A contractor that protects airports, prisons and stadiums from small intruding drones builds its own field equipment. It needs a battery quadcopter that flies out to an intruder, follows it as it dodges, and holds a closed counter-drone launcher module steady. On other days the same aircraft carries sensor loads.

The module is bought complete and is not to be altered. It weighs 0.9 kg and hangs from two M4 screws 22 mm apart. Its cassette must be guarded front and back. Its air bottle, 45 mm across and 155 mm long, has a 26 mm regulator barrel and feeds it through a hose. Other loads clamp to two round 12.7 mm rails, 155 mm apart.

Crews work outdoors in showers and dust and land on paving. They must be able to change a damaged rotor arm with hand tools, without soldering, and never at a corner where its rotor would turn the wrong way. The module's supply must stay dead unless the ground crew and the flight controller both allow it.

The maker is a small machining and sheet-working shop. It cannot cure carbon fibre and has no balancing machine.

| Need | Target or limit |
|---|---|
| Yearly volume | 60 |
| Load on the rails, in place of the module | 9 kg |
| Flying mass with module | 14.5 kg |
| Height on its feet (vehicle shelf) | 406 mm |
| Plan size, rotors turning | 1.6 m wide, 1.4 m long |
| Main supply, as in the fleet | 44.4 V nominal |
| Hover with module, a fifth of the charge left | 20 min |
| Dash speed | 30 m/s |
| Module held level while the body is | banked 12° either way, pitched 13° up to 10° down |
| Module's line of fire to airframe, at any angle | 25 mm |
| Touchdown on paving without lasting bend | 2 m/s with module, 1.5 m/s with 9 kg |

**Design reasoning**

**What the rotors must lift**

With the module I expect 15.9 kg, so each rotor hovers at 39 N. With 9 kg on the rails it is 22.8 kg and 56 N. Chasing needs reserve, so I size for about 100 N a rotor.

Hover power falls as the propeller grows. At 546 mm the ideal figure is 1.29 kW; at an estimated 62% overall efficiency that is 47 A from 44.4 V. A 458 mm propeller would take 56 A. A 610 mm one would leave 12 mm between its tip and the sensor head's bracket, against 44 mm now.

**Where the arms, packs and load go**

| Choice | Taken | Rejected, and why |
|---|---|---|
| Frame | H: arms straight across a long body | X: an arm gripped 109 mm from the centre has a 433 mm lever, against 316 mm here |
| Body | Two 3 mm plates, 48 mm apart, with side braces | One 6 mm plate: about 1/200 of the bending stiffness |
| Yaw | Rear rotors lean 10° forward | All upright: 0.029 N m of yaw per newton of thrust change |
| Packs | Hung at both sides of the body | In the bay: the pack's least side is 62 mm, the bay 48 mm |
| Module | Two-axis gimbal | Fixed: it would pitch and bank with the body |

The lean adds 0.425 m × sin 10° = 0.074 N m per newton to the rear rotors' reaction torque, which makes 0.103. The price is a hover 5° nose up, which the gimbal takes out.

**Arms that plug in**

One socket tube crosses the body at each end, held by four bonded and dowelled blocks. The dowels set the rear lean. Each arm slides into a bored seat. A 5 mm shoulder bolt fixes its depth and angle, and a pinch collar removes the play. A folding knuckle would put a wearing joint where the arm is heavily bent.

At 103 N peak thrust the socket's mouth sees 103 × 205 mm = 21 N m. The arm's 25.2 mm spigot, with a 1.1 mm wall, carries that at 44 MPa. Beside the lead hole it is about 46 MPa, perhaps three times that at the hole's edge, against a yield of 276.

The arm's blind-mate plug has a flat whose side depends on the rotor's sense, so an arm enters only a corner where it turns the right way.

**Motors and propellers**

A gearbox would add mass and wear, so the rotors are direct-drive outrunners. A 62 × 15 mm stator at 170 rpm/V gives 1.85 N m continuously and 3.05 N m at peak. I estimate 63 N and 103 N of thrust from these, the latter at a governed 5,700 rpm. Two sealed 698 bearings stand in one tower.

Each controller is limited to 48 A. Four of them and 5 A of small loads make 197 A; the 16 Ah, 15C packs give 240 A.

Three folding blades swing on steel bushes between two plates. The bush takes the screw's squeeze, so the blade stays free.

**Holding the module level**

Roll turns about a fore-and-aft shaft, tilt about a cross shaft 25 mm lower. The module's centre of mass lies under the tilt axis. Even if all 1.5 kg of moving mass hung at the shroud's lower right corner, 87 mm aside of the roll axis and 146 mm below it, 15° of roll would need 1.5 × 9.81 × (0.087 × cos 15° + 0.146 × sin 15°) = 1.8 N m; the servo is rated at 4. The tilt servo's worm holds without power.

Hardened 4 mm pins stop both axes. At 6 N m the roll pin is pushed with 343 N, about 10 mm from the shaft's surface, which bends it with some 560 MPa. A soft dowel would yield.

The module hangs about 82 mm ahead of the front bearing. A 10 g landing therefore loads the roll servo's output with about 150 N, which its supplier must confirm.

The air bottle hangs still under the right rail. Only its hose moves.

**Landing on paving**

Rigid legs with 10 mm of rubber would stop 2 m/s at 20 g on average. Two sprung bows with about 45 mm of stroke peak near v²/s = 9 g, or 10 g with the weight: 390 N a foot. The feet slide out by an estimated 60 mm, so the 134 mm to the end of the flat become 194. Without friction that is 76 N m on a 40 × 4.76 mm section, 500 MPa against 503 for 7075-T6, which leaves nothing in hand.

The bows spring only if the feet slide outward, so each rubber foot wears a slippery snap-on sole. The centred shroud stands 68 mm up, which leaves 23 mm at full stroke.

**Making 60 a year**

| Pieces | Material | Process and what it asks |
|---|---|---|
| Plates, hatches, panels, trays, shroud | Phenolic laminate, 3 mm | Drilled and routed, with 1 mm left under the belly's pockets; rounded inside corners |
| Sockets, arms | 6061-T6 tube | Sliding and bonded fits turned or bored; holes in one jig |
| Braces, blocks, clamps, controller cases, gimbal bars | 6061-T6 | Milled from plate; edge holes in a jig |
| Gimbal shafts | 7075-T6 | Turned; cross holes in a jig |
| Motor base; bell | 6061-T6; 7075-T6 | Turned, then milled |
| Flux ring; motor shaft | 11SMnPb30; stainless 420 | Turned; shaft hardened and ground |
| Hub plates and spacers | 7075-T6 | Laser-cut; drilled in one jig so that blades track |
| Blades, two hands | PA6-GF30 | Injection moulded; edges at least 1 mm |
| Leg bows | 7075-T6 | Laser-cut, bent at 24 mm inside radius, which is tight for T6 and needs a trial |
| Feet; soles | EPDM; HDPE | Moulded |
| Top and payload rails | 6061-T6 tube | Sawn; top rails drilled |
| Sensor housing; visor | ASA; 5052-H32 | Printed; laser-cut and folded |
| Side sheets | 5052-H32, 0.4 mm | Laser-cut, bent at 10 mm radius |

Aluminium plates would weigh about twice as much as laminate. The 720 blades a year have twisted, cambered faces that would otherwise be milled on both sides.

Motor stators, magnets, bearings, controllers, servos, packs, cameras, computer and autopilot are bought.

**Leads, assembly and service**

Two six-cell packs join in series through a removable loop plug, the main switch. Arm leads run inside the tubes. The gimbal's leads and the hose hang in slack loops.

Braces, sockets, legs and electronics go on the lower plate first, then the deck, side sheets, panels and sensor head. The side sheets are bonded to the edges of both plates. Complete arms plug in, then come gimbal, bottle, packs and propellers. The unloaded module goes on last. Two hatches open the power board and the autopilot. To reach the converters, data radio or receiver, the side sheets' bond must be cut and then renewed. An arm comes off once its key bolt is out and its pinch screw slack; the receptacle's screw is reset with the new arm plugged in.

**Check against the brief**

- Volume, 60 a year: suits these processes; not costed.
- 9 kg load: peak thrust is 103/56 = 1.8 times the weight. At 10 g each rail takes 441 N on a 112 mm span, 93 MPa. Thrust to be tested.
- Fit of module and loads: met. Two M4 screws 22 mm apart hold the module and 26 mm eyes its regulator; the rails are 12.7 mm tubes, 155 mm apart.
- Cassette guard: missed. Plates cover it front and back, but a 62 × 17 mm notch in the rear one leaves its foot bare and must be closed.
- Mass: missed, 15.9 kg against 14.5. Frame and packs must shed 1.4 kg and whatever the other changes add, with the 16 Ah kept; from which pieces has to be worked out.
- Height: met, 400.5 mm against 406, set by the antenna on its 21 mm post.
- Plan size: met, about 1.40 × 1.20 m against 1.6 × 1.4, or 1.52 × 1.26 m with 610 mm propellers on the longer arms.
- Supply: met, 44.4 V.
- Hover: missed. 16 Ah × 0.8 / 47 A = 16 min. At 14.5 kg, 610 mm propellers with matched motors, on arms 32 mm longer, would draw 47 × (14.5/15.9)^1.5 × 546/610 = 37 A; with about 1 A for the electronics that gives 20 min, with nothing to spare. A trial rotor on its longer arm must prove this draw, and that its slower hover keeps clear of the arm's bending mode.
- Dash: to be tested. At 12° nose down the rotors push forward with 156 × tan 17° = 48 N, enough for 30 m/s if the drag area stays below 0.087 m².
- Levelling: met, 15° each way in roll, 15° nose up and 12° nose down, against 12°, 13° and 10°.
- Line of fire: missed. The frame keeps 31 mm under the nose at full tilt and roll, but the module's slack leads loop ahead of its muzzle with nothing to hold them up. A guide must hold the loop at least 25 mm above the line of fire at every angle; its shape and place have to be worked out, and the clearance tested.
- Touchdown: not shown at 2 m/s. Wider bows have to be worked out, then tested. With 9 kg at 1.5 m/s a foot takes less, about 370 N. Feet jammed in a grating would set the knees at an estimated 950 N each, so crews must be told to keep off gratings.
- Showers and dust: to be tested. Bearings are sealed. Between the arm clamps each side of the body would be a slot 48 mm high and 624 mm long, so a 0.4 mm sheet closes it. The belly's pockets keep a 1 mm skin, and foam filters the nose inlet. Putty packs the leads' 14 mm holes, the gaps between sheets and arm clamps, and the 1 mm slots between these clamps and the corner posts. The power board is lacquered, with its terminals masked. The fans' outlets stay open. Spray and dust have to be tried, and the bay's cooling measured with its sides shut.
- Arm change: met, with hand tools and no soldering; the plug's flat bars the wrong corners.
- Module supply: needs a closed deck switch and the autopilot's enable line; to be tested.

Other weak spots: the packs have no main fuse, so a short could start a fire. Each pack needs one in its lead that carries 197 A and breaks a dead short; its rating has to be worked out. The model below still lacks this and the other changes named here, and isn't released until all of them, and balanced rotors, are in. By estimate, the arms' first bending mode lies below hover speed and is crossed on run-up; the arm's stress there has to be measured before release. The gimbal must be centred before landing, so the autopilot has to be set to centre it as the descent to land begins; a landing without power finds it as it was. At both stops that leaves the cassette's handle 2 mm at full stroke, so a centring spring for the roll axis has to be worked out. Rotors need balancing, which this shop cannot do, so they go to an outside firm. The shop weighs the blades into sets on a 0.01 g scale.

design.py (build123d, millimetres) builds the pieces and their assembly, and ends with product, the parts list, where each made piece names the folder of its shop programs. Its other words: bodies: what moves as one, the first standing still; joins: how the copies of a body hold; joints: a tree, each at 0 in the pose drawn; stops: copies that meet at the end of a range; cables: drawn only; order: each copy with the way it comes from, and how far; show: about six seconds of the product at work; carries: the load of its use; yearly: how many are made in a year; spec: the ratings, loads, sizes and flows of such a product; drives: what moves each axis; tools: tool points with their payload; balances: it walks, flies, swims or balances. Part 1 of 4:

FILE: design.py
"""Quadcopter: an H frame with four direct-drive rotors and a roll-and-tilt payload gimbal. The nose points to +y."""

import math
from collections import namedtuple
from functools import cache

from build123d import *


SIDES = (-1, 1)
PITCH = {3: 0.5, 4: 0.7, 5: 0.8, 6: 1.0, 12: 1.5}
CLEAR = {3: 3.4, 4: 4.5, 6: 6.6}
DOWEL_PRESS, DOWEL_PLAY = 0.02, 0.1  # of the holes for ISO 2338 and ISO 8734 dowels
WASHER_T = 0.8  # ISO 7089 M4

PLATE = 3
BELLY_Z, BAY_H = 235, 48
FLOOR_Z = BELLY_Z + PLATE
CEILING_Z = FLOOR_Z + BAY_H
DECK_Z = CEILING_Z + PLATE
BODY_X, WAIST_X, BODY_Y = 112, 94, 372
WAIST_Y, WAIST_RAMP = (-270, 145), 30
WINDOW_R = 8
BELLY_SKIN = 1  # left under the lower plate's pockets
LOWER_POCKETS = [(0, -328, 66, 46), (-54, -190, 40, 96), (54, -190, 40, 96), (12, 168, 50, 36), (0, 278, 96, 50), (0, 338, 66, 40)]  # x, y, width, length
# The deck is shut over all electrics: two hatches cover its service openings, and the head's leads pass holes packed with putty
POWER_OPENING, POWER_HATCH = (0, 93, 136, 94), (0, 105, 184, 136)
PILOT_OPENING, PILOT_HATCH = (0, -55, 58, 100), (0, -55, 85, 114)
UPPER_WINDOWS = [POWER_OPENING, PILOT_OPENING]
PASS_D, HEAD_PASSES, BELLY_PASSES = 14, [(-31, 192), (-12, 188), (30, 194), (50, 192)], [(-50, -204), (42, -165), (23, 170)]  # a lead's small plug passes too
SHEET_T, SHEET_Y = 0.4, 316  # the side sheets end beside the outer root clamps, which fill the rest of each side but for a 1 mm slot at the corner post, packed with putty
INLET_FILTER = (180, 44, 6)
POST, POST_X = 7.938, 107
POST_Y = BODY_Y - PLATE - POST / 2
POSTS = [(s * POST_X, e * POST_Y) for s in SIDES for e in SIDES]
STANDOFF_D = 7.938
PILOT_STANDOFFS = [(s * 37, PILOT_HATCH[1] + e * 22) for s in SIDES for e in SIDES]
STANDOFFS = PILOT_STANDOFFS + [(s * 104, 285) for s in SIDES]
BRACE_SPAN, BRACE_T, BRACE_POST, BRACE_CHORD, BRACE_WEB = 124, 6.35, 8, 3, 4  # an unbroken row of braces on each side makes a torsion box of the two plates
BRACES = [(s * x, y) for s in SIDES for x, y in ((87, -236), (77.5, -128.5), (77.5, 4.5), (87, 106), (63, 240))]
BRACE_BOLTS = [(x, y + e * BRACE_SPAN / 2) for x, y in BRACES for e in SIDES]
PANEL_W = 222
FAN, FAN_T, FAN_BORE, FAN_HUB, FAN_PITCH, FAN_X = 35, 10, 33, 18, 29, 68  # standard 3510 fan
FAN_LEAD = (40, -15)
VENT_W, VENT_H, VENT_PITCH, VENT_COUNT = 8, 32, 16, 11

ARM_Y, MOTOR_X = 336, 425
ARM_Z = FLOOR_Z + BAY_H / 2
REAR_CANT = 10  # a dowel sets the rear socket at this angle, so that the arms themselves carry no lean
ARM_D, ARM_WALL, ARM_FROM, ARM_TO = 25.4, 1.2, 140, 402
SOCKET_D, SOCKET_TO = 28.6, 220
SOCKET_STOCK, SOCKET_WALL = 31.75, 3.96  # only its middle stays as drawn: every face that fits is turned or bored
SOCKET_BORE, ARM_PLAY, SOCKET_WINDOW = 25.25, 0.05, (64, 15)  # the arm's seat, and the way in for the leads
# The plug that mates as the arm goes home. Two lugs clock it in the arm, and a screw its receptacle in the socket, to 2 degrees in all; its flat allows 2.6
COUPLER_FLANGE, COUPLER_L, COUPLER_TONGUE_D, COUPLER_TONGUE_L, COUPLER_FLAT, COUPLER_FLOAT = 2, 26, 17, 10, 5, 0.3
COUPLER_PLAY, COUPLER_GAP, PLUG_SEAT, PLUG_NOTCH = 0.1, 0.5, (23.4, 14), (4, 5)
RECEPTACLE_L, RECEPTACLE_SCREW, RECEPTACLE_THREAD, SPOT_FACE = 20, 15, 5.5, (7, 0.3)
SLIT, SLIT_FROM = 2.5, 150
SPLIT = 0.4  # each clamp half stops this short of the tube's axis, so that its screws squeeze
ROOT_W, ROOT_T, ROOT_BOLT, ROOT_X = 48, 10, 19, (52, 104)
SLEEVE_D, SLEEVE_L, KEY_X, KEY_BOSS_W = 33, 22, 171, 12
KEY_D, KEY_GRIP, KEY_HEAD, KEY_TAIL, KEY_NIP = 5, 35, (9, 4, 3), 8, 0.1  # a shoulder bolt through sleeve, socket and arm; its shoulder limits the nut's squeeze
KEY_BOSS_Z = (KEY_GRIP + KEY_NIP) / 2
COLLAR_D, COLLAR_T, COLLAR_X, EAR_W, EAR_TOP, PINCH_Z = 34, 11, 188, 18, 22.5, 18.5
COLLAR_BORE = SOCKET_D + 0.04
LEAD_HOLE_X, LEAD_HOLE_D, GROMMET_BORE = 256, 8, 5.6
SADDLE_W, SADDLE_H, SADDLE_T, SADDLE_BOLT = 42, 20, 7, 17
CAP_R, CAP_LUG = 15, 9.5
MOUNT_T, MOUNT_D, MOUNT_EYE, MOUNT_CLAMPS = 4.76, 54, 21, (40, 57)
ESC_X, ESC_L, ESC_W, ESC_H, ESC_BAR = 319, 74, 38, 16, 8
ESC_POCKET, ESC_NOTCH = (56, 32, 9), 24
ESC_SLOT, ESC_SLOT_PITCH, ESC_SLOT_DEPTH = 7, 9, 5
ESC_CLAMP = (ESC_L - ESC_BAR) / 2

# Motor, a 6215 outrunner
MOTOR_D, MOTOR_PCD = 70, 35
BASE_FOOT_D, BASE_CONE_Z, BASE_H, BASE_FLOOR_Z, BASE_WELL_D = 52, 10, 13.5, 7, 61
BASE_VENT_R, BASE_VENT_W, BASE_VENT_ARC, BASE_VENTS = 30.8, 4.2, 16, 8
TOWER_D, TOWER_STEP_D, TOWER_H, TOWER_BORE = 25, 28, 30, 17
BEARING_698 = (8, 19, 6, 11.5)  # bore, outside, width, inner ring
BEARING_BOND = 0.03  # play of a bearing ring that is set in retaining compound
SHIM, PRELOAD_H = (8.1, 11, 0.5), 0.8  # a shim under the lower inner ring; a wave spring, 1.3 free and 25 N as fitted, on the upper one
STATOR_D, STATOR_Z, STATOR_H, STATOR_YOKE_D, SLOTS, TOOTH_W = 62, 14.5, 15, 38, 24, 3
MAGNETS, MAGNET_T, MAGNET_Z, MAGNET_H = 28, 2, 14.3, 15
FLUX_Z, FLUX_H, FLUX_BORE, FLUX_EDGE = 14, 17.5, 66.6, 0.3
BOND = 0.05  # play on the diameter of a bonded seat
BELL_Z, BELL_RIM_Z, BELL_TOP_Z, BELL_TOP_D, BELL_ROOF_Z, BELL_WELL_D = 29.5, 36, 41, 48, 34.5, 63
BELL_WINDOW_R, BELL_WINDOW_W, BELL_WINDOW_ARC, BELL_WINDOWS = 23.5, 11, 18, 6
HUB_D, HUB_Z, HUB_PCD, GRUB_Z = 28, 47, 20, 44
SHAFT_D, SHAFT_FROM, SHAFT_TO, SHAFT_COLLAR_D, SHAFT_PRESS = 8, -3.5, 59, 11, 0.03
SHAFT_GROUND_D, RELIEF, RELIEF_R = SHAFT_D + 0.005, 0.3, 0.5  # the bell's seat, with a relief on each side of the collar
SHAFT_JOURNAL_D = SHAFT_D - 0.02  # it slides through both bearings and is set in retaining compound under the spring's load
CLIP_D, CLIP_T, CLIP_GROOVE = 6, 0.7, 0.75  # DIN 6799; it lies below the mounting face and goes on before the motor plate
CLIP_Z, COLLAR_Z = -SHIM[2], TOWER_H + PRELOAD_H

PROP_R, BLADES, BLADE_BOLT_R, EYE_R = 273, 3, 31, 9.5
STAR_T, HUB_GAP = 3.04, 6.35
HUB_H = 2 * STAR_T + HUB_GAP
PIVOT_D, BUSH_D, BUSH_FLANGE, EYE_BORE = 6, 5.97, (9, 1), 6.2  # each blade swings on a steel bush that passes through both plates
THRUST_WASHER, WAVE_SPRING = (6.1, 14, 0.5), (6.4, 14, 0.6)  # the spring, 1.6 free and 30 N as fitted, keeps the root's friction
ROOT_THICK = HUB_GAP - THRUST_WASHER[2] - WAVE_SPRING[2]
BLADE_ROWS = [  # radius, leading edge y and z, chord, drop to the trailing edge, thickness, land at the edges
    (48, EYE_R, 0, 2 * EYE_R, 0, ROOT_THICK, ROOT_THICK), (53, 10, 0.3, 21.5, 1.8, 5, 3.8), (60, 12, 1, 29, 6.5, 4.6, 2), (68, 14.5, 1.6, 38, 12, 4.3, 1.2),
    (78, 16, 2, 43, 16, 4, 1), (95, 17, 2.4, 44, 16, 3.8, 1), (120, 16.5, 3, 42, 13.5, 3.5, 1), (150, 15, 3.2, 38, 10, 3.1, 1),
    (180, 13, 3.3, 34, 7.5, 2.7, 1), (210, 11, 3.4, 29, 5.5, 2.3, 1), (238, 8, 3.5, 23, 3.9, 1.9, 1), (258, 4.5, 3.5, 17, 2.7, 1.6, 1),
    (268, 1, 3.4, 11, 1.7, 1.3, 1), (PROP_R, -2.5, 3.2, 5, 0.7, 1.1, 1)]
BLADE_FOLD = 110  # each way about its bush, until the flat root meets the hub spacer's rim
STAR_R = BLADE_BOLT_R * math.sin(math.radians(BLADE_FOLD)) - EYE_R
BLADE_CAMBER = 0.08  # of the control points: the sections have 4.3% at three quarters of the radius, with a 250 mm pitch
ROTORS = {  # side, end, sense seen from above (1 is anticlockwise), angle of the first blade
    "front left": (-1, 1, -1, 5), "front right": (1, 1, 1, 10), "rear right": (1, -1, -1, -4), "rear left": (-1, -1, 1, 56)}

LEG_Y, LEG_T, LEG_R, LEG_SLOPE = (-272, 222), 4.76, 24, 56
LEG_HIP_X, FOOT_X, LEG_TOP_W, LEG_KNEE_W, LEG_TIP_Z = 83, 203, 40, 15, 12
LEG_BOLT_X, LEG_BOLT_Y = 41, 11
LEG_BOLTS = [(s * LEG_BOLT_X, e * LEG_BOLT_Y) for s in SIDES for e in SIDES]
# Each bow is bolted into two blocks that stand between the plates and reach out to the side braces
BLOCK_FROM, BLOCK_TO, BLOCK_T, BLOCK_WALL, BLOCK_LAND, BLOCK_R = 33, {"rear": 83, "front": 59}, 30, 2.5, (14, 8), 3.3
FOOT_D, FOOT_H, FOOT_BELLY_Z, FOOT_NECK_D = 25, 44, 15, 18
SOLE_H, SOLE_WALL, SOLE_LIP = 14, 2, (0.4, 1.5)

RAIL_W, RAIL_H, RAIL_WALL, RAIL_R, RAIL_L = 25.4, 15.875, 1.2, 2, 334
RAIL_Y, RAIL_Z, SPINE_L = (-105, -5), 314, 215
RAIL_PLAY, RAIL_RIM = 0.15, 3
CRUSH_HOLE, CRUSH_D, CRUSH_L = 7, 6.9, 2 * (RAIL_H - RAIL_WALL)
STAND_X, STAND_W, STAND_T, STAND_BOLT = 48, 44, 7, 17
HANGER_X = (102, 156)
BATTERY, BATTERY_X, BATTERY_R = (62, 180, 87), 129, 4
BATTERY_Y = sum(RAIL_Y) / 2
TRAY_W, TRAY_L, TRAY_Z, PAD_T = 68, 160, 298, 1.5
STRAP_W, STRAP_T, STRAP_GAP = 25, 1.2, 2
BALANCE_PLUG, TIE_BORE, TIE_W, TIE_TAIL = (5.7, 20, 7.5), 6, 3.6, 26  # a 7-way XH plug for the charger

# Sensor head
SINK_W, SINK_H, SINK_BASE, FIN_H, FIN_T, FINS = 200, 67, 7, 21, 2, 24
FIN_PITCH = (SINK_W - FIN_T) / (FINS - 1)
FINS_LEFT_OUT = (5, 6)
SINK_Z, SINK_SIDE_BOLT = 329.5, 17
fin_x = lambda k: (k - (FINS - 1) / 2) * FIN_PITCH
HEAD_SOCKETS = [(fin_x(5.5), z) for z in (20, 0, -20)]  # M12 push-pull: network, autopilot link, 12 V
HEAD_SOCKET_D, HEAD_SOCKET_TOP, HEAD_PLUG_TOP = 10, 15, 33
HOUSING_BOLTS = [(s * fin_x(0.5), e * 28) for s in SIDES for e in SIDES]
COMPUTER_BOLTS = [(fin_x(k), e * 21) for k in (8.5, 20.5) for e in SIDES]
COMPUTER_RISE = 8
BRACKET_T, BRACKET_POST, BRACKET_FOOT, BRACKET_H = 8, 14, 5, 70
HOUSING_L, HOUSING_WALL, HOUSING_COLUMN = 52, 2.4, 11
CAMERA, CAMERA_L, CAMERA_X, CAMERA_BOLT, LENS_D, LENS_L = 29, 24, 65, 11.5, 16, 22
VISOR_T, VISOR_R, VISOR_X = 1.52, 1.6, 102
VISOR_FROM, VISOR_TO, CHEEK_DROP, CHEEK_LIP = 6, 128, 24, 5.5  # measured from the heat sink's front face
CHEEK = [(VISOR_FROM, CHEEK_LIP), (28, CHEEK_LIP), (54, CHEEK_DROP), (110, CHEEK_DROP), (VISOR_TO, CHEEK_LIP)]
VISOR_BOLTS = [(s * 94, y) for s in SIDES for y in (16, 42)]
MAST_AT, MAST_D, MAST_H, PUCK_D, PUCK_H = (52, 62), 11, 21, 40, 15

# Electronics in the bay
PACK_VOLTS, PEAK_AMPS = 44.4, 48  # each speed controller's limit on the current that it draws
BOARD, BOARD_T, BOARD_Y, BOARD_RISE, BOARD_R = (140, 100), 2.0, 85, 6, 4
BOARD_BOLTS = [(s * 64, e * 44) for s in SIDES for e in SIDES]
MAIN_PADS = {s: (s * 62, 1.5) for s in SIDES}  # from the board's middle: minus on the left, plus on the right
TERMINAL, TERMINAL_H, TERMINAL_HOLE, CRIMP_T, CRIMP_D, CRIMP_L = 10, 9, 4.6, 1.2, 7.5, 22  # M5 terminals and their ring lugs
PILOT, PILOT_Y, PILOT_TRAY = (44, 82, 20), PILOT_HATCH[1], (60, 104)
PILOT_BASE, PILOT_SOCKET, PILOT_PITCH, PILOT_ROWS, PILOT_PLUG_H = 12, (10, 5, 6), 13, (-35, -25, 25, 35), 3
PILOT_SOCKETS = [(k * PILOT_PITCH, y) for k in (-1, 0, 1) for y in PILOT_ROWS]  # one for each lead
DAMPERS, DAMPER_NECK, DAMPER_H = [(s * 23, e * 45) for s in SIDES for e in SIDES], 6, 10
CONVERTER_12, CONVERTER_12_Y = (52, 70, 22), -208
CONVERTER_5, CONVERTER_5_Y = (40, 40, 16), -145
RADIO, RADIO_AT = (38, 72, 36), (-87, 216)
RECEIVER, RECEIVER_AT = (34, 16, 36), (-88, 266)
UNIT_BOLT_INSET = 6
WHIP_AT, WHIP_D, WHIP_L, WHIP_PLUG = (-88, -122), 8, 80, 14
STUB_AT = (87, -140)
QS10, QS10_FLANGE, QS10_BOLT, QS10_POLE, QS10_UNDER = (34, 17), (54, 20, 7), 22, 8.5, 10  # QS10 panel socket
QS10_TONGUE, QS10_KEY = (30, 13), 4  # the corners are cut off at the minus end
BATTERY_SOCKET, MAIN_SOCKET, ARM_BUTTON, SAFETY_SWITCH = (56, 80), (0, 120), (60, -160), (-60, -160)
POWER_SOCKETS = [Pos(s * BATTERY_SOCKET[0], BATTERY_SOCKET[1]) * Rot(0, 0, 90 * s) for s in SIDES] + [Pos(*MAIN_SOCKET)]  # minus lies toward each one's +X

# Payload rails (12.7 tubes, 155 apart) and gimbal
BELLY_RAIL_D, BELLY_RAIL_WALL, BELLY_RAIL_X, BELLY_RAIL_Z, BELLY_RAIL_Y = 12.7, 1.5, 77.5, 219, (-105, 19)
LUG_Y, LUG_W, LUG_T, LUG_R, LUG_BOLT = (-98, 14), 27, 8, 10, 9.5
LUG_BORE = BELLY_RAIL_D + 2 * BOND
# Stop pins end both axes. At any mix of the two the muzzle's line passes under belly, legs and nose
ROLL_Z, ROLL_POSE, ROLL_RANGE, TILT_RANGE = 214, -6, 15, (-15, 12)
HOVER_PITCH = REAR_CANT / 2  # nose up, because only the rear rotors lean
STOP_PIN_D, STOP_PIN_L, ROLL_STOP_Y, TILT_STOP_X, TILT_STOP_TIP, STOP_SLOT_W = 4, 30, -4, -18, 24, 5
STOP_LUG_R, STOP_LUG_W, STOP_LUG_H, STOP_LOBE = (14, 21), 7, 6.5, (17, -23)
BAR_Y, BAR_T, BAR_UNDER = (-74, 4), 8, 6
JAW_W, JAW_H, JAW_BOLT = 29, 9, 10
BEARING_6801 = (12, 21, 5, 14.9)
SEAT_6801, BEARING_LIP_D, SHOULDER_D = BEARING_6801[1] + BEARING_BOND, 18.5, 14.5
SERVO_D, SERVO_L, SERVO_PCD, SERVO_PILOT = 36, 52, 28, 22
OUTPUT_D, OUTPUT_FLAT, OUTPUT_L, WORM_PILOT, PILOT_PLAY = 8, 3, 24, 16, 0.04
COUPLING_D, COUPLING_L, COUPLING_DEPTH, COUPLING_GAP, COUPLING_GRUBS, GRUB_L = 19.05, 19, 16, 2.5, (4, 10), 6  # two M4 grub screws on each flat
TILT_Y, TILT_DROP = 85, 25
YOKE_FROM, YOKE_TO, YOKE_W, YOKE_UNDER, YOKE_T, YOKE_HUB, YOKE_BOLT = -62, 76, 32, 10, 7, 22, 12.5
WORM_D, WORM_FROM, WORM_JOINT, WORM_TO = 33, 38, 62, 122
WORM_BOLTS = [(-12, 0), (12, 0), (0, -12)]
TILT_SHAFT_D, TILT_FLAT, TILT_FLAT_X, MODULE_BOLTS = COUPLING_D, 7.5, (18, 64), (30, 52)
ROLL_SHAFT_FROM = BAR_Y[0] + BAR_T / 2 + COUPLING_GAP
TILT_SHAFT_FROM = YOKE_FROM + YOKE_T + COUPLING_GAP

# Payload: a launcher in a shroud. The launcher is a closed module, drawn by its outside only
PAYLOAD_X, PAYLOAD_Y = 17, 48  # its origin in the gimbal, which puts its centre of mass under the tilt axis
SHROUD_LEFT, SHROUD_TOP, SHROUD_BOTTOM, SHROUD_RIGHT, SHROUD_ARC, SHROUD_GAP = -56, -54, -146, (70, 78), 44, 24
SHROUD_NOTCH, SPACER_D, SPACER_INSET = (5, 62, 17), 6, 7
SHROUD_CENTRE = (SHROUD_LEFT + SHROUD_ARC, SHROUD_TOP - SHROUD_ARC)
MODULE_X, MODULE_BOTTOM, MODULE_NOSE, MODULE_GRIP = (3, 45), -100, 100, 28
MUZZLE_D, MUZZLE_L, MUZZLE_Z = 32, 26, -82
PLATE_OUTLINE = [(13, SHROUD_TOP), (20, -102), (74, -110), (SHROUD_RIGHT[1], SHROUD_TOP)]
CASSETTE_BOLTS = [(33, -89), (48, -89), (48, -79), (28, -63), (51, -63)]
FEED_D, FEED_X, FEED_Y, FEED_Z, FEED_END, FEED_WINDOW = 19, (-32, 58), -13, -37, 66, (39, 16, 7)
# Its bottle hangs still under the right rail, inboard of the battery, and feeds it through a hose
BOTTLE_D, BOTTLE_Z, BOTTLE_Y, REGULATOR_D, REGULATOR_Y, GAUGE_D, GAUGE_Y = 45, 163, (-268, -113), 26, (-91, -2), 22, -66
BOTTLE_BAND_Y, BOTTLE_BAND_W, BOTTLE_SEAM_Y = -160, 9, -260
BOTTLE_HANGER_Y, HANGER_STEM, HANGER_RING, HANGER_EAR, HANGER_PINCH_X = (-30, -8), 14, 33, (22, 16), 17.5


# Holes. A tapped hole is drawn at its major diameter; a blind one is drilled three pitches deeper.
Bore = namedtuple("Bore", "at along d depth thread blind", defaults=(False, False))
UP, DOWN, LEFT, RIGHT, FORE, AFT = (0, 0, 1), (0, 0, -1), (-1, 0, 0), (1, 0, 0), (0, 1, 0), (0, -1, 0)


def polar(r, angle):
    return r * math.cos(math.radians(angle)), r * math.sin(math.radians(angle))


def ring_of(r, count, first=0):
    return [polar(r, first + 360 * k / count) for k in range(count)]


def shifted(points, dx, dy):
    return [(x + dx, y + dy) for x, y in points]


def through(points, d, thick, thread=False):
    return [Bore((x, y, thick), DOWN, d, thick, thread) for x, y in points]


def unit_bolts(size, x=0, y=0):
    return [(x, y + e * (size[1] / 2 - UNIT_BOLT_INSET)) for e in SIDES]


def drill(holes):
    for d, depth, blind in dict.fromkeys((hole.d, hole.depth, hole.blind) for hole in holes):
        with Locations(*[Plane(hole.at, z_dir=hole.along) for hole in holes if (hole.d, hole.depth, hole.blind) == (d, depth, blind)]):
            Cylinder(d / 2, depth, align=BASED, mode=Mode.SUBTRACT)
            if blind:
                Cylinder((d - PITCH[d]) / 2, depth + 3 * PITCH[d], align=BASED, mode=Mode.SUBTRACT)


def outline(corners, plane=Plane.XY):
    """A face through corners (x, y) or (x, y, radius)."""
    with BuildSketch() as sketch:
        Polygon(*[c[:2] for c in corners], align=None)
        for c in corners:
            if len(c) > 2:
                fillet(sketch.vertices().sort_by_distance((*c[:2], 0))[0], c[2])
    face = sketch.face()
    return plane * (face if face.normal_at().Z > 0 else -face)


def mirrored(half):
    """A right half's corners, followed by their mirror images."""
    return half + [(-c[0], *c[1:]) for c in reversed(half)]


def turned(profile):
    """The section (radius, z) of a round piece."""
    return outline(profile, Plane.XZ)


def kidneys(r, width, arc, count, first=0):
    with BuildSketch() as sketch:
        for k in range(count):
            middle = first + 360 * k / count
            SlotArc(Edge.make_circle(r, start_angle=middle - arc / 2, end_angle=middle + arc / 2), width)
    return sketch.sketch


def block(x, y, z, mode=Mode.ADD):
    with Locations((x[0], y[0], z[0])):
        Box(x[1] - x[0], y[1] - y[0], z[1] - z[0], align=Align.MIN, mode=mode)


def rod(at, along, d, length, mode=Mode.ADD):
    with Locations(Plane(at, z_dir=along)):
        Cylinder(d / 2, length, align=BASED, mode=mode)


BASED = (Align.CENTER, Align.CENTER, Align.MIN)

# ---------------------------------------------------------------- body

ROOT_BOLTS = [(s * x, e * ARM_Y + k * ROOT_BOLT) for s in SIDES for e in SIDES for x in ROOT_X for k in SIDES]
LUG_BOLTS = [(s * BELLY_RAIL_X + k * LUG_BOLT, y) for s in SIDES for y in LUG_Y for k in SIDES]
STAND_BOLTS = [(s * STAND_X, y + k * STAND_BOLT) for s in SIDES for y in RAIL_Y for k in SIDES]
SOCKET_BOLTS = [tuple((place * Pos(s * QS10_BOLT, 0)).position)[:2] for place in POWER_SOCKETS for s in SIDES]
UNIT_BOLTS = unit_bolts(CONVERTER_12, 0, CONVERTER_12_Y) + unit_bolts(CONVERTER_5, 0, CONVERTER_5_Y) + unit_bolts(RADIO, *RADIO_AT)
BAY_BOLTS = POSTS + STANDOFFS + BRACE_BOLTS
POWER_HATCH_BOLTS = [(x, y) for x, y in BRACE_BOLTS if abs(y - POWER_HATCH[1]) < POWER_HATCH[3] / 2]
BLOCK_BOLTS = [p for y in LEG_Y for p in shifted(LEG_BOLTS, 0, y)]
LOWER_HOLES = (through(BAY_BOLTS + LUG_BOLTS + UNIT_BOLTS + shifted(BOARD_BOLTS, 0, BOARD_Y) + [STUB_AT], CLEAR[3], PLATE)
               + through(ROOT_BOLTS + BLOCK_BOLTS, CLEAR[4], PLATE)
               + through(shifted(DAMPERS, 0, PILOT_Y), DAMPER_NECK, PLATE) + through([WHIP_AT], CLEAR[6], PLATE)
               + through(BELLY_PASSES, PASS_D, PLATE))
UPPER_HOLES = through(BAY_BOLTS + STAND_BOLTS, CLEAR[3], PLATE) + through(ROOT_BOLTS + BLOCK_BOLTS, CLEAR[4], PLATE) + through([ARM_BUTTON, SAFETY_SWITCH], CLEAR[6], PLATE) + through(HEAD_PASSES, PASS_D, PLATE)
POWER_HATCH_HOLES = through(POWER_HATCH_BOLTS + SOCKET_BOLTS, CLEAR[3], PLATE)
PILOT_HATCH_HOLES = through(PILOT_STANDOFFS, CLEAR[3], PLATE)


def body_plan(windows):
    rear, front = WAIST_Y
    with BuildSketch() as plan:
        add(outline(mirrored([(BODY_X, -BODY_Y, 2), (BODY_X, rear - WAIST_RAMP, 10), (WAIST_X, rear, 10), (WAIST_X, front, 10),
                              (BODY_X, front + WAIST_RAMP, 10), (BODY_X, BODY_Y, 2)])))
        for x, y, w, length in windows:
            with Locations((x, y)):
                RectangleRounded(w, length, WINDOW_R, mode=Mode.SUBTRACT)
    return plan.sketch


def make_lower_plate():
    with BuildPart() as part:
        extrude(body_plan(LOWER_POCKETS), PLATE)
        extrude(body_plan([]), BELLY_SKIN)
        drill(LOWER_HOLES)
    return part.part


def make_upper_plate():
    with BuildPart() as part:
        extrude(body_plan(UPPER_WINDOWS), PLATE)
        drill(UPPER_HOLES)
    return part.part


def make_power_hatch():  # it carries the three sockets and lifts off on their leads
    with BuildPart() as part:
        with BuildSketch():
            with Locations(POWER_HATCH[:2]):
                RectangleRounded(*POWER_HATCH[2:], 4)
            with Locations(*POWER_SOCKETS):
                RectangleRounded(QS10[0] + 0.4, QS10[1] + 0.4, 3, mode=Mode.SUBTRACT)
        extrude(amount=PLATE)
        drill(POWER_HATCH_HOLES)
    return part.part


def make_autopilot_hatch():  # it slides out aft under the rails
    with BuildPart() as part:
        with BuildSketch(), Locations(PILOT_HATCH[:2]):
            RectangleRounded(*PILOT_HATCH[2:], WINDOW_R)
        extrude(amount=PLATE)
        drill(PILOT_HATCH_HOLES)
    return part.part


FAN_BOLTS = [(s * FAN_PITCH / 2, e * FAN_PITCH / 2) for s in SIDES for e in SIDES]
PANEL_HOLES = through([(s * POST_X, 0) for s in SIDES], CLEAR[3], PLATE)
FAN_PANEL_HOLES = PANEL_HOLES + through([p for s in SIDES for p in shifted(FAN_BOLTS, s * FAN_X, 0) + [(s * FAN_LEAD[0], FAN_LEAD[1])]], CLEAR[3], PLATE)


def make_fan_panel():
    with BuildPart() as part:
        with BuildSketch():
            RectangleRounded(PANEL_W, BAY_H - 0.2, 1)
            with GridLocations(2 * FAN_X, 0, 2, 1):
                Circle(FAN_BORE / 2, mode=Mode.SUBTRACT)
        extrude(amount=PLATE)
        drill(FAN_PANEL_HOLES)
    return part.part


def make_nose_panel():  # the air inlet
    with BuildPart() as part:
        with BuildSketch():
            RectangleRounded(PANEL_W, BAY_H - 0.2, 1)
            with GridLocations(VENT_PITCH, 0, VENT_COUNT, 1):
                SlotOverall(VENT_H, VENT_W, rotation=90, mode=Mode.SUBTRACT)
        extrude(amount=PLATE)
        drill(PANEL_HOLES)
    return part.part


def make_side_sheet():  # it follows the waist and is bonded to the edges of both plates
    rear, front = WAIST_Y
    wide, narrow = BODY_X + SHEET_T, WAIST_X + SHEET_T
    slip = SHEET_T * math.tan(math.atan2(BODY_X - WAIST_X, WAIST_RAMP) / 2)
    with BuildPart() as part:
        extrude(outline([(wide, -SHEET_Y), (wide, rear - WAIST_RAMP + slip, 10 + SHEET_T), (narrow, rear + slip, 10 - SHEET_T), (narrow, front - slip, 10 - SHEET_T),
                         (wide, front + WAIST_RAMP - slip, 10 + SHEET_T), (wide, SHEET_Y), (0, SHEET_Y), (0, -SHEET_Y)]), BAY_H / 2 + PLATE, both=True)
        extrude(body_plan([]), BAY_H, both=True, mode=Mode.SUBTRACT)
    return part.part


def make_inlet_filter():  # it lies behind the nose panel
    with BuildPart() as part:
        with BuildSketch():
            RectangleRounded(*INLET_FILTER[:2], 3)
        extrude(amount=-INLET_FILTER[2])
    return part.part


def end_threads(length, depth=8):
    return [Bore((0, 0, 0), UP, 3, depth, True, True), Bore((0, 0, length), DOWN, 3, depth, True, True)]


POST_HOLES = end_threads(BAY_H) + [Bore((0, -POST / 2, BAY_H / 2), FORE, 3, POST, True)]


def make_corner_post():
    with BuildPart() as part:
        Box(POST, POST, BAY_H, align=BASED)
        drill(POST_HOLES)
    return part.part


BRACE_HOLES = [Bore((s * BRACE_SPAN / 2, e * BAY_H / 2, BRACE_T / 2), (0, -e, 0), 3, 8, True, True) for s in SIDES for e in SIDES]


def make_side_brace():
    x, y = (BRACE_SPAN - BRACE_POST) / 2, BAY_H / 2 - BRACE_CHORD
    run = BRACE_WEB / 2 / math.sin(math.atan2(y, x))
    with BuildPart() as part:
        with BuildSketch():
            Rectangle(BRACE_SPAN + BRACE_POST, BAY_H)
            with PolarLocations(0, 2):
                add(outline([(run - x, -y, 2.6), (x, -y, 3), (x, y - run * y / x, 3)]), mode=Mode.SUBTRACT)
        extrude(amount=BRACE_T)
        drill(BRACE_HOLES)
    return part.part


def pillar(d, length, edge=0.4):
    return [(0, 0), (d / 2 - edge, 0), (d / 2, edge), (d / 2, length - edge), (d / 2 - edge, length), (0, length)]


def make_standoff():
    with BuildPart() as part:
        revolve(turned(pillar(STANDOFF_D, BAY_H)), Axis.Z)
        drill(end_threads(BAY_H))
    return part.part


# ---------------------------------------------------------------- arms; clamps lie in XY round a tube along Z

LEAD_IN = 0.4
ROOT_THREADS = [Bore((s * ROOT_BOLT, e * BAY_H / 2, ROOT_T / 2), (0, -e, 0), 4, 10, True, True) for s in SIDES for e in SIDES]
ROOT_DOWELS = [Bore((*polar(BAY_H / 2 + 1, angle), ROOT_T / 2), (*polar(-1, angle), 0), 4 - DOWEL_PRESS, 12) for angle in (-90, 90 - REAR_CANT)]  # front, rear


def make_root_clamp():  # a closed block, bonded and dowelled on the socket; each plate has its own screws
    with BuildPart() as part:
        with BuildSketch():
            RectangleRounded(ROOT_W, BAY_H, 1)
            Circle((SOCKET_D + BOND) / 2, mode=Mode.SUBTRACT)
        extrude(amount=ROOT_T)
        drill(ROOT_THREADS + ROOT_DOWELS)
    return part.part


def wall_hole(x, tube_d, side, d):
    """A hole through a tube's upper (1) or lower (-1) wall."""
    return Bore((x, 0, side * tube_d / 2), (0, 0, -side), d, 4)


def key_hole(x, across):
    return Bore((x, 0, across / 2), DOWN, KEY_D + DOWEL_PLAY, across)


SOCKET_INSIDE, SOCKET_SHOULDER = SOCKET_STOCK / 2 - SOCKET_WALL, ROOT_X[0] - ROOT_T / 2
RECEPTACLE_X = ARM_FROM - COUPLER_FLANGE - COUPLER_GAP  # its face stays clear of the plug's flange: the key bolt alone sets the arm's depth
SOCKET_FLOOR, SPOT_X, SPOT_Y = RECEPTACLE_X - RECEPTACLE_L, RECEPTACLE_X - RECEPTACLE_SCREW, SPOT_FACE[1] - SOCKET_D / 2
SOCKET_HOLES = ([key_hole(s * KEY_X, SOCKET_D) for s in SIDES] + [Bore((s * SPOT_X, -SOCKET_D / 2, 0), FORE, CLEAR[3], 4) for s in SIDES]
                + [wall_hole(s * x, SOCKET_D, e, 4 + DOWEL_PLAY) for s in SIDES for e in SIDES for x in ROOT_X])
SADDLE_DOWEL_X = MOTOR_X - MOUNT_CLAMPS[1]
ARM_HOLES = [key_hole(KEY_X, ARM_D), wall_hole(LEAD_HOLE_X, ARM_D, -1, LEAD_HOLE_D), wall_hole(SADDLE_DOWEL_X, ARM_D, 1, 3 + DOWEL_PLAY)]
SOCKET_OUTSIDE = [(SOCKET_D / 2 - LEAD_IN, SOCKET_TO), (SOCKET_D / 2, SOCKET_TO - LEAD_IN), (SOCKET_D / 2, SOCKET_SHOULDER), (SOCKET_STOCK / 2, SOCKET_SHOULDER)]  # radius, x
SOCKET_SEAT = [(SOCKET_BORE / 2 + 0.6, SOCKET_TO), (SOCKET_BORE / 2, SOCKET_TO - 1.4), (SOCKET_BORE / 2, SOCKET_FLOOR), (SOCKET_INSIDE, SOCKET_FLOOR)]
ARM_SPIGOT_R, ARM_INSIDE = (SOCKET_BORE - ARM_PLAY) / 2, ARM_D / 2 - ARM_WALL
ARM_SPIGOT = [(ARM_SPIGOT_R - 0.3, ARM_FROM), (ARM_SPIGOT_R, ARM_FROM + 1), (ARM_SPIGOT_R, SOCKET_TO + 1), (ARM_D / 2, SOCKET_TO + 2)]
ARM_SEAT = [(PLUG_SEAT[0] / 2, ARM_FROM), (PLUG_SEAT[0] / 2, ARM_FROM + PLUG_SEAT[1]), (ARM_INSIDE, ARM_FROM + PLUG_SEAT[1] + 2)]


def make_arm_socket():
    with BuildPart() as part:
        revolve(outline(mirrored([(x, r) for r, x in SOCKET_OUTSIDE[::-1] + SOCKET_SEAT])), Axis.X)
        with BuildSketch(), GridLocations(SLIT_FROM + SOCKET_TO + SLIT, 0, 2, 1):
            SlotOverall(SOCKET_TO + SLIT - SLIT_FROM, SLIT)
        extrude(amount=SOCKET_D, mode=Mode.SUBTRACT)
        with BuildSketch(Plane.XZ):
            SlotOverall(*SOCKET_WINDOW)
        extrude(amount=SOCKET_D, mode=Mode.SUBTRACT)
        drill([Bore((s * SPOT_X, SPOT_Y, 0), AFT, *SPOT_FACE) for s in SIDES] + SOCKET_HOLES)
    return part.part


def make_arm_tube():
    with BuildPart() as part:
        revolve(outline([(x, r) for r, x in ARM_SPIGOT + [(ARM_D / 2, ARM_TO), (ARM_INSIDE, ARM_TO)] + ARM_SEAT[::-1]]), Axis.X)
        with BuildSketch(), Locations((ARM_FROM, 0)):
            SlotOverall(2 * PLUG_NOTCH[1], PLUG_NOTCH[0])
        extrude(amount=ARM_D, both=True, mode=Mode.SUBTRACT)
        drill(ARM_HOLES)
    return part.part


def coupler_tongue(play=0):
    with BuildSketch() as plan:
        Circle(COUPLER_TONGUE_D / 2 + play)
        with Locations((0, COUPLER_FLAT + play)):
            Rectangle(COUPLER_TONGUE_D, COUPLER_TONGUE_D, align=(Align.CENTER, Align.MIN), mode=Mode.SUBTRACT)
    return plan.sketch


def make_arm_plug():  # its flange stops on the arm's end, and its potted tail holds the leads to both sides of the key bolt
    flange = SOCKET_BORE - 0.4
    with BuildPart() as part:
        with BuildSketch():
            Circle(flange / 2)
            Rectangle(PLUG_NOTCH[0] - COUPLER_PLAY, flange, mode=Mode.INTERSECT)
        extrude(amount=PLUG_NOTCH[1] - PLUG_NOTCH[0] / 2)
        rod((0, 0, 0), DOWN, flange, COUPLER_FLANGE)
        rod((0, 0, 0), UP, PLUG_SEAT[0] - COUPLER_PLAY, PLUG_SEAT[1] - 1)
        rod((0, 0, 0), UP, 2 * ARM_INSIDE - 1, COUPLER_L)
        extrude(coupler_tongue(), COUPLER_FLANGE + COUPLER_TONGUE_L, DOWN)
        chamfer(part.faces().sort_by(Axis.Z)[0].edges(), 1)
    return part.part


RECEPTACLE_HOLES = [Bore((s * (SOCKET_BORE - COUPLER_PLAY) / 2, 0, -RECEPTACLE_SCREW), (-s, 0, 0), 3, RECEPTACLE_THREAD) for s in SIDES]


def make_arm_receptacle():  # it stands on the floor of the arm's seat; its screw is tightened with an arm plugged in
    with BuildPart() as part:
        rod((0, 0, 0), DOWN, SOCKET_BORE - COUPLER_PLAY, RECEPTACLE_L)
        chamfer(part.edges().filter_by(GeomType.CIRCLE), 0.3)
        extrude(coupler_tongue(COUPLER_FLOAT), COUPLER_TONGUE_L + 0.5, DOWN, mode=Mode.SUBTRACT)
        drill(RECEPTACLE_HOLES)
    return part.part


def make_grommet():
    r, bore = LEAD_HOLE_D / 2, GROMMET_BORE / 2
    with BuildPart() as part:
        revolve(turned([(bore, -1.5), (r + 1.5, -1.5, 1), (r + 1.5, 0), (r, 0), (r, 2.2), (r + 0.5, 2.2), (r - 0.4, 3.4), (bore, 3.4)]), Axis.Z)
    return part.part


def make_tube_bush():  # it keeps the leads off the tube's edge
    ribs = ARM_D / 2 - ARM_WALL + 0.02
    with BuildPart() as part:
        revolve(turned([(10.4, 1.5, 0.6), (ARM_D / 2 - 0.3, 1.5), (ARM_D / 2 - 0.3, 0), (ribs, 0), (ribs, -7), (ribs - 0.5, -8), (10.4, -8)]), Axis.Z)
    return part.part


SLEEVE_HOLES = [Bore((0, KEY_BOSS_Z, SLEEVE_L / 2), AFT, KEY_D + DOWEL_PLAY, 2 * KEY_BOSS_Z)]


def make_key_sleeve():  # its flats seat the key bolt's head and nut; the bolt alone places it
    with BuildPart() as part:
        with BuildSketch():
            Circle(SLEEVE_D / 2)
            with PolarLocations(0, 2):
                add(outline(mirrored([(SLEEVE_D / 2 - 2, SLEEVE_D / 4 - 1), (KEY_BOSS_W / 2, KEY_BOSS_Z)])))
            Circle((SOCKET_D + BOND) / 2, mode=Mode.SUBTRACT)
        extrude(amount=SLEEVE_L)
        drill(SLEEVE_HOLES)
    return part.part


def make_key_bolt():
    across, high, key = KEY_HEAD
    with BuildPart() as part:
        rod((0, 0, 0), UP, across, high)
        rod((0, 0, 0), DOWN, KEY_D - 0.02, KEY_GRIP)
        rod((0, 0, -KEY_GRIP), DOWN, 4, KEY_TAIL)
        chamfer([part.edges().filter_by(GeomType.CIRCLE).sort_by(Axis.Z)[k] for k in (0, -1)], LEAD_IN)
        with BuildSketch(Plane.XY.offset(high)):
            RegularPolygon(key / 2, 6, major_radius=False)
        extrude(amount=-high / 2, mode=Mode.SUBTRACT)
    return part.part


COLLAR_HOLES = [Bore((-EAR_W / 2, PINCH_Z, COLLAR_T / 2), RIGHT, CLEAR[3], (EAR_W - SLIT) / 2),
                Bore((EAR_W / 2, PINCH_Z, COLLAR_T / 2), LEFT, 3, (EAR_W - SLIT) / 2, True)]


def make_pinch_collar():
    with BuildPart() as part:
        with BuildSketch():
            Circle(COLLAR_D / 2)
            add(outline(mirrored([(EAR_W / 2, 0), (EAR_W / 2, EAR_TOP, 1)])))
            Circle(COLLAR_BORE / 2, mode=Mode.SUBTRACT)
            Rectangle(SLIT, EAR_TOP, align=(Align.CENTER, Align.MIN), mode=Mode.SUBTRACT)
        extrude(amount=COLLAR_T)
        drill(COLLAR_HOLES)
    return part.part


SADDLE_HOLES = [Bore((s * SADDLE_BOLT, SADDLE_H, SADDLE_T / 2), AFT, 3, SADDLE_H - SPLIT, True) for s in SIDES]
SADDLE_DOWEL = [Bore((0, SADDLE_H, SADDLE_T / 2), AFT, 3 - DOWEL_PRESS, SADDLE_H - ARM_D / 2 + 1)]
CAP_HOLES = [Bore((s * SADDLE_BOLT, -SPLIT, SADDLE_T / 2), AFT, CLEAR[3], CAP_LUG - SPLIT) for s in SIDES]


def make_saddle():
    with BuildPart() as part:
        extrude(outline(mirrored([(SADDLE_W / 2, SPLIT), (SADDLE_W / 2, SADDLE_H, 1)])), SADDLE_T)
        Cylinder(ARM_D / 2, SADDLE_T, align=BASED, mode=Mode.SUBTRACT)
        drill(SADDLE_HOLES + SADDLE_DOWEL)
    return part.part


def make_saddle_cap():
    with BuildPart() as part:
        with BuildSketch() as plan:
            Circle(CAP_R)
            RectangleRounded(SADDLE_W, 2 * CAP_LUG, 1.5)
            fillet([v for v in plan.vertices() if abs(math.hypot(v.X, v.Y) - CAP_R) < 0.01 and abs(v.Y) > 1], 2.5)
            Circle(ARM_D / 2, mode=Mode.SUBTRACT)
            split(bisect_by=Plane.XZ.offset(SPLIT))
        extrude(amount=SADDLE_T)
        drill(CAP_HOLES)
    return part.part


MOTOR_BOLTS = ring_of(MOTOR_PCD / 2, 4, 45)
MOUNT_BOLTS = [(-x, s * SADDLE_BOLT) for x in MOUNT_CLAMPS for s in SIDES]
MOUNT_HOLES = through(MOTOR_BOLTS, CLEAR[4], MOUNT_T) + through(MOUNT_BOLTS, CLEAR[3], MOUNT_T)


def make_motor_plate():
    tail = MOUNT_CLAMPS[1] + 5
    with BuildPart() as part:
        with BuildSketch():
            Circle(MOUNT_D / 2)
            with Locations((-tail / 2, 0)):
                RectangleRounded(tail, SADDLE_W + 1, 4)
            Circle(MOUNT_EYE / 2, mode=Mode.SUBTRACT)
            with Locations((-sum(MOUNT_CLAMPS) / 2 + 4, 0)):
                SlotOverall(24, 16, mode=Mode.SUBTRACT)
        extrude(amount=MOUNT_T)
        drill(MOUNT_HOLES)
    return part.part


ESC_BOLTS = [(s * ESC_CLAMP, e * SADDLE_BOLT) for s in SIDES for e in SIDES]
ESC_HOLES = through(ESC_BOLTS, CLEAR[3], ESC_H)


def make_controller_case():
    inner = ESC_L / 2 - ESC_BAR
    with BuildPart() as part:
        with BuildSketch():
            Rectangle(ESC_L - ESC_BAR, ESC_W)
            with GridLocations(2 * ESC_CLAMP, 0, 2, 1):
                RectangleRounded(ESC_BAR, SADDLE_W, 0.5)
        extrude(amount=ESC_H)
        with BuildSketch():
            RectangleRounded(*ESC_POCKET[:2], 3.5)
            Rectangle(ESC_L, ESC_NOTCH)
        extrude(amount=ESC_POCKET[2], mode=Mode.SUBTRACT)
        with BuildSketch(Plane.XY.offset(ESC_H)), GridLocations(0, ESC_SLOT_PITCH, 1, 4):
            RectangleRounded(2 * inner, ESC_SLOT, 2.5)
        extrude(amount=-ESC_SLOT_DEPTH, mode=Mode.SUBTRACT)
        drill(ESC_HOLES)
    return part.part


def make_speed_controller():  # its transistors lie on the case's floor
    floor = ESC_POCKET[2]
    with BuildPart() as part:
        with BuildSketch(Plane.XY.offset(floor - 3)):
            RectangleRounded(ESC_POCKET[0] - 2, ESC_POCKET[1] - 2, 3)
        extrude(amount=1.6)
        with BuildSketch(Plane.XY.offset(floor)), GridLocations(8, 12, 6, 2):
            Rectangle(6, 7)
        extrude(amount=-1.4)
        block((-26, 26), (-12, 12), (floor - 5.5, floor - 3))
    return part.part


# ---------------------------------------------------------------- motor

BASE_HOLES = [Bore((x, y, 0), UP, 4, BASE_FLOOR_Z, True) for x, y in MOTOR_BOLTS]
SEAT_R, LOWER_SEAT_Z, UPPER_SEAT_Z = (BEARING_698[1] + BEARING_BOND) / 2, BEARING_698[2], TOWER_H - BEARING_698[2]
BASE_UNDER = [(BASE_FOOT_D / 2, 0), (MOTOR_D / 2, BASE_CONE_Z)]
BASE_OVER = [(TOWER_D / 2 - LEAD_IN, TOWER_H), (TOWER_D / 2, TOWER_H - LEAD_IN), (TOWER_D / 2, STATOR_Z), (TOWER_STEP_D / 2, STATOR_Z),
             (TOWER_STEP_D / 2, BASE_H), (MOTOR_D / 2 - LEAD_IN, BASE_H), (MOTOR_D / 2, BASE_H - LEAD_IN)]
LOWER_SEAT = [(SEAT_R + LEAD_IN, 0), (SEAT_R, LEAD_IN), (SEAT_R, LOWER_SEAT_Z), (TOWER_BORE / 2, LOWER_SEAT_Z)]
UPPER_SEAT = [(SEAT_R + LEAD_IN, TOWER_H), (SEAT_R, TOWER_H - LEAD_IN), (SEAT_R, UPPER_SEAT_Z), (TOWER_BORE / 2, UPPER_SEAT_Z)]


def make_motor_base():
    with BuildPart() as part:
        revolve(turned(BASE_UNDER + BASE_OVER[::-1] + UPPER_SEAT + LOWER_SEAT[::-1]), Axis.Z)
        with BuildSketch(Plane.XY.offset(BASE_FLOOR_Z)):
            Circle(BASE_WELL_D / 2)
            Circle(TOWER_STEP_D / 2, mode=Mode.SUBTRACT)
        extrude(amount=BASE_H, mode=Mode.SUBTRACT)
        extrude(kidneys(BASE_VENT_R, BASE_VENT_W, BASE_VENT_ARC, BASE_VENTS), BASE_H, UP, mode=Mode.SUBTRACT)
        drill(BASE_HOLES)
    return part.part

def make_stator_core():
    with BuildPart() as part:
        with BuildSketch(Plane.XY.offset(STATOR_Z)):
            Circle(STATOR_D / 2)
            Circle(STATOR_D / 2 - 1.5, mode=Mode.SUBTRACT)
            with PolarLocations(STATOR_D / 2, SLOTS, 180 / SLOTS):
                Rectangle(4, 1.8, mode=Mode.SUBTRACT)
            with PolarLocations(STATOR_YOKE_D / 2 - 1, SLOTS):
                Rectangle((STATOR_D - STATOR_YOKE_D) / 2, TOOTH_W, align=(Align.MIN, Align.CENTER))
            Circle(STATOR_YOKE_D / 2)
            Circle((TOWER_D + BOND) / 2, mode=Mode.SUBTRACT)
        extrude(amount=STATOR_H)
    return part.part


def make_stator_winding():
    middle, inner = STATOR_Z + STATOR_H / 2, STATOR_YOKE_D / 2 + 1
    with BuildPart() as coil:
        with BuildSketch(Plane.YZ.offset(inner)), Locations((0, middle)):
            SlotOverall(STATOR_H + 6, TOOTH_W + 2, rotation=90)
            Rectangle(TOOTH_W, STATOR_H, mode=Mode.SUBTRACT)
        extrude(amount=9)
    with BuildPart() as part:
        with BuildSketch(Plane.XY.offset(STATOR_Z - 4)):  # the ring of phase links
            Circle(inner + 4)
            Circle(inner + 1, mode=Mode.SUBTRACT)
        extrude(amount=2)
        with PolarLocations(0, SLOTS):
            add(coil.part)
    return part.part


def make_magnet_ring():
    with BuildPart() as part:
        with BuildSketch(Plane.XY.offset(MAGNET_Z)):
            Circle((FLUX_BORE - BOND) / 2)
            Circle(FLUX_BORE / 2 - MAGNET_T, mode=Mode.SUBTRACT)
        extrude(amount=MAGNET_H)
        with BuildSketch(Plane.XY.offset(MAGNET_Z + 1)), PolarLocations(FLUX_BORE / 2, MAGNETS):
            Rectangle(3 * MAGNET_T, 1.2)
        extrude(amount=MAGNET_H, mode=Mode.SUBTRACT)
    return part.part


def make_flux_ring():
    with BuildPart() as part:
        with BuildSketch(Plane.XY.offset(FLUX_Z)):
            Circle(MOTOR_D / 2)
            Circle(FLUX_BORE / 2, mode=Mode.SUBTRACT)
        extrude(amount=FLUX_H)
        chamfer(part.edges().filter_by(GeomType.CIRCLE), FLUX_EDGE)
    return part.part


HUB_BOLTS = ring_of(HUB_PCD / 2, BLADES, 60)
BELL_BORE = SHAFT_D - SHAFT_PRESS
BELL_HOLES = [Bore((x, y, HUB_Z), DOWN, 3, HUB_Z - BELL_ROOF_Z, True) for x, y in HUB_BOLTS]
BELL_GRUB = [Bore((HUB_D / 2, 0, GRUB_Z), LEFT, 3, HUB_D / 2 - 3, True)]
BELL_OVER = [(HUB_D / 2 - 0.3, HUB_Z), (HUB_D / 2, HUB_Z - 0.3), (HUB_D / 2, BELL_TOP_Z), (BELL_TOP_D / 2, BELL_TOP_Z), (MOTOR_D / 2, BELL_RIM_Z)]
SPIGOT_R = (FLUX_BORE - BOND) / 2
BELL_UNDER = [(SPIGOT_R - LEAD_IN, BELL_Z), (SPIGOT_R, BELL_Z + LEAD_IN), (SPIGOT_R, FLUX_Z + FLUX_H), (MOTOR_D / 2, FLUX_Z + FLUX_H)]
BELL_WELL = [(BELL_WELL_D / 2, BELL_Z), (BELL_WELL_D / 2, BELL_ROOF_Z), (BELL_BORE / 2 + LEAD_IN, BELL_ROOF_Z), (BELL_BORE / 2, BELL_ROOF_Z + LEAD_IN)]


def make_motor_bell():
    with BuildPart() as part:
        revolve(turned(BELL_OVER + BELL_UNDER[::-1] + BELL_WELL + [(BELL_BORE / 2, HUB_Z)]), Axis.Z)
        extrude(kidneys(BELL_WINDOW_R, BELL_WINDOW_W, BELL_WINDOW_ARC, BELL_WINDOWS), HUB_Z, UP, mode=Mode.SUBTRACT)
        drill(BELL_HOLES + BELL_GRUB)
    return part.part


def make_motor_shaft():
    r, journal, groove = SHAFT_GROUND_D / 2, SHAFT_JOURNAL_D / 2, CLIP_Z - CLIP_GROOVE
    relief = lambda r, z, way: [(SHAFT_COLLAR_D / 2, z), (r - RELIEF, z, RELIEF_R), (r - RELIEF, z + way * 2 * RELIEF_R), (r, z + way * (2 * RELIEF_R + RELIEF))]
    with BuildPart() as part:
        revolve(turned([(0, SHAFT_FROM), (journal - LEAD_IN, SHAFT_FROM), (journal, SHAFT_FROM + LEAD_IN), (journal, groove), (CLIP_D / 2, groove),
                        (CLIP_D / 2, CLIP_Z), (journal, CLIP_Z), *relief(journal, COLLAR_Z, -1)[::-1], *relief(r, BELL_ROOF_Z, 1),
                        (r, SHAFT_TO - LEAD_IN), (r - LEAD_IN, SHAFT_TO), (0, SHAFT_TO)]), Axis.Z)
    return part.part


# ---------------------------------------------------------------- propeller

PIVOTS = ring_of(BLADE_BOLT_R, BLADES)


def hub_holes(thick):
    return through([(0, 0)], SHAFT_D + 0.1, thick) + through(HUB_BOLTS, CLEAR[3], thick)


STAR_HOLES = hub_holes(STAR_T) + through(PIVOTS, PIVOT_D, STAR_T)


def make_hub_plate():
    with BuildPart() as part:
        with BuildSketch() as plan:
            Circle(STAR_R)
            with PolarLocations(BLADE_BOLT_R / 2, BLADES):
                SlotCenterToCenter(BLADE_BOLT_R, 2 * EYE_R)
            fillet([v for v in plan.vertices() if abs(math.hypot(v.X, v.Y) - STAR_R) < 0.01], 8)
        extrude(amount=STAR_T)
        drill(STAR_HOLES)
    return part.part


def make_hub_spacer():
    with BuildPart() as part:
        Cylinder(STAR_R, HUB_GAP, align=BASED)
        drill(hub_holes(HUB_GAP))
    return part.part


BUSH_BORE = 4.2
BUSH_SHANK = [(BUSH_D / 2 - 0.3, HUB_H), (BUSH_D / 2, HUB_H - 0.3), (BUSH_D / 2, 0), (BUSH_FLANGE[0] / 2, 0), (BUSH_FLANGE[0] / 2, -BUSH_FLANGE[1])]


def make_blade_bush():  # it takes the screw's squeeze, and keeps its thread off blade and plates
    with BuildPart() as part:
        revolve(turned(BUSH_SHANK + [(BUSH_BORE / 2, -BUSH_FLANGE[1]), (BUSH_BORE / 2, HUB_H)]), Axis.Z)
    return part.part


def aerofoil(row, face, sense):
    """Control points of a blade section's back (face 1), camber line (0) or working face (-1), from the leading edge."""
    radius, lead_y, lead_z, chord, drop, thick, land = row
    arch = BLADE_CAMBER * chord * (1 - land / thick)
    return [Vector(radius - BLADE_BOLT_R, sense * (lead_y - s * chord), lead_z - s * drop + bulge * arch + face * (land + bulge * (thick - land)) / 2)
            for s, bulge in ((0, 0), (0.05, 1.2), (0.35, 1.4), (0.7, 0.6), (1, 0))]


def blade(sense):
    sections = []
    for row in BLADE_ROWS:
        back, face = aerofoil(row, 1, sense), aerofoil(row, -1, sense)
        sections.append(Face(Wire([Edge.make_bezier(*back), Edge.make_line(back[-1], face[-1]), Edge.make_bezier(*face[::-1]), Edge.make_line(face[0], back[0])])))
    with BuildPart() as part:
        loft(sections)
        with BuildSketch():
            Circle(EYE_R)
            Rectangle(BLADE_ROWS[0][0] - BLADE_BOLT_R, 2 * EYE_R, align=(Align.MIN, Align.CENTER))
            Circle(EYE_BORE / 2, mode=Mode.SUBTRACT)
        extrude(amount=ROOT_THICK / 2, both=True)
    return part.part


def make_anticlockwise_blade():
    return blade(1)


def make_clockwise_blade():
    return blade(-1)


# ---------------------------------------------------------------- landing gear

LEG_HIP_Z = BELLY_Z - LEG_T / 2
LEG_KNEE_Z = LEG_HIP_Z - (FOOT_X - LEG_HIP_X) * math.tan(math.radians(LEG_SLOPE))
LEG_HOLES = [Bore((x, y, BELLY_Z), DOWN, CLEAR[4], LEG_T) for x, y in LEG_BOLTS]
HIP_SETBACK, KNEE_SETBACK = ((LEG_R + LEG_T / 2) * math.tan(math.radians(a / 2)) for a in (LEG_SLOPE, 90 - LEG_SLOPE))


def make_leg_bow():
    half = LEG_T / 2
    hip, knee = (half * math.tan(math.radians(a / 2)) for a in (LEG_SLOPE, 90 - LEG_SLOPE))
    over = [(LEG_HIP_X + hip, BELLY_Z, LEG_R + LEG_T), (FOOT_X + half, LEG_KNEE_Z + knee, LEG_R + LEG_T), (FOOT_X + half, LEG_TIP_Z)]
    under = [(FOOT_X - half, LEG_TIP_Z), (FOOT_X - half, LEG_KNEE_Z - knee, LEG_R), (LEG_HIP_X - hip, BELLY_Z - LEG_T, LEG_R)]
    rise = math.sin(math.radians(LEG_SLOPE))
    taper = [(LEG_KNEE_W / 2, LEG_TIP_Z), (LEG_KNEE_W / 2, LEG_KNEE_Z + KNEE_SETBACK * rise),
             (LEG_TOP_W / 2, LEG_HIP_Z - HIP_SETBACK * rise), (LEG_TOP_W / 2, BELLY_Z + 1)]
    with BuildPart() as part:
        extrude(outline(mirrored(over + under), Plane.XZ), LEG_TOP_W, both=True)
        extrude(outline(mirrored(taper), Plane.YZ), FOOT_X + LEG_T, both=True, mode=Mode.INTERSECT)
        drill(LEG_HOLES)
    return part.part


BLOCK_POCKET = (BLOCK_T - BLOCK_WALL) / 2
BLOCK_HOLES = [Bore((LEG_BOLT_X, e * BAY_H / 2, BLOCK_T / 2 + k * LEG_BOLT_Y), (0, -e, 0), 4, BLOCK_LAND[1], True) for e in SIDES for k in SIDES]


def leg_block(outer):
    """Its web takes the bow's spring moment and its two walls the drag at the foot, and both pass them to the plates as shear."""
    inner, land, low, high = BLOCK_FROM + BLOCK_WALL, BLOCK_FROM + BLOCK_LAND[0], BAY_H / 2 - BLOCK_LAND[1], BAY_H / 2 - BLOCK_WALL
    half = [(inner, low, BLOCK_R), (land, low, 1.5), (land, high, BLOCK_R), (outer - BLOCK_WALL, high, BLOCK_R)]
    pocket = half + [(x, -y, r) for x, y, r in reversed(half)]
    with BuildPart() as part:
        with BuildSketch(), Locations(((BLOCK_FROM + outer) / 2, 0)):
            RectangleRounded(outer - BLOCK_FROM, BAY_H, 0.5)
        extrude(amount=BLOCK_T)
        for z in (0, BLOCK_T - BLOCK_POCKET):
            extrude(outline(pocket, Plane.XY.offset(z)), BLOCK_POCKET, UP, mode=Mode.SUBTRACT)
        drill(BLOCK_HOLES)
    return part.part


def make_rear_leg_block():
    return leg_block(BLOCK_TO["rear"])


def make_front_leg_block():
    return leg_block(BLOCK_TO["front"])


FOOT_R, CORE_R = FOOT_D / 2, FOOT_D / 2 - SOLE_WALL
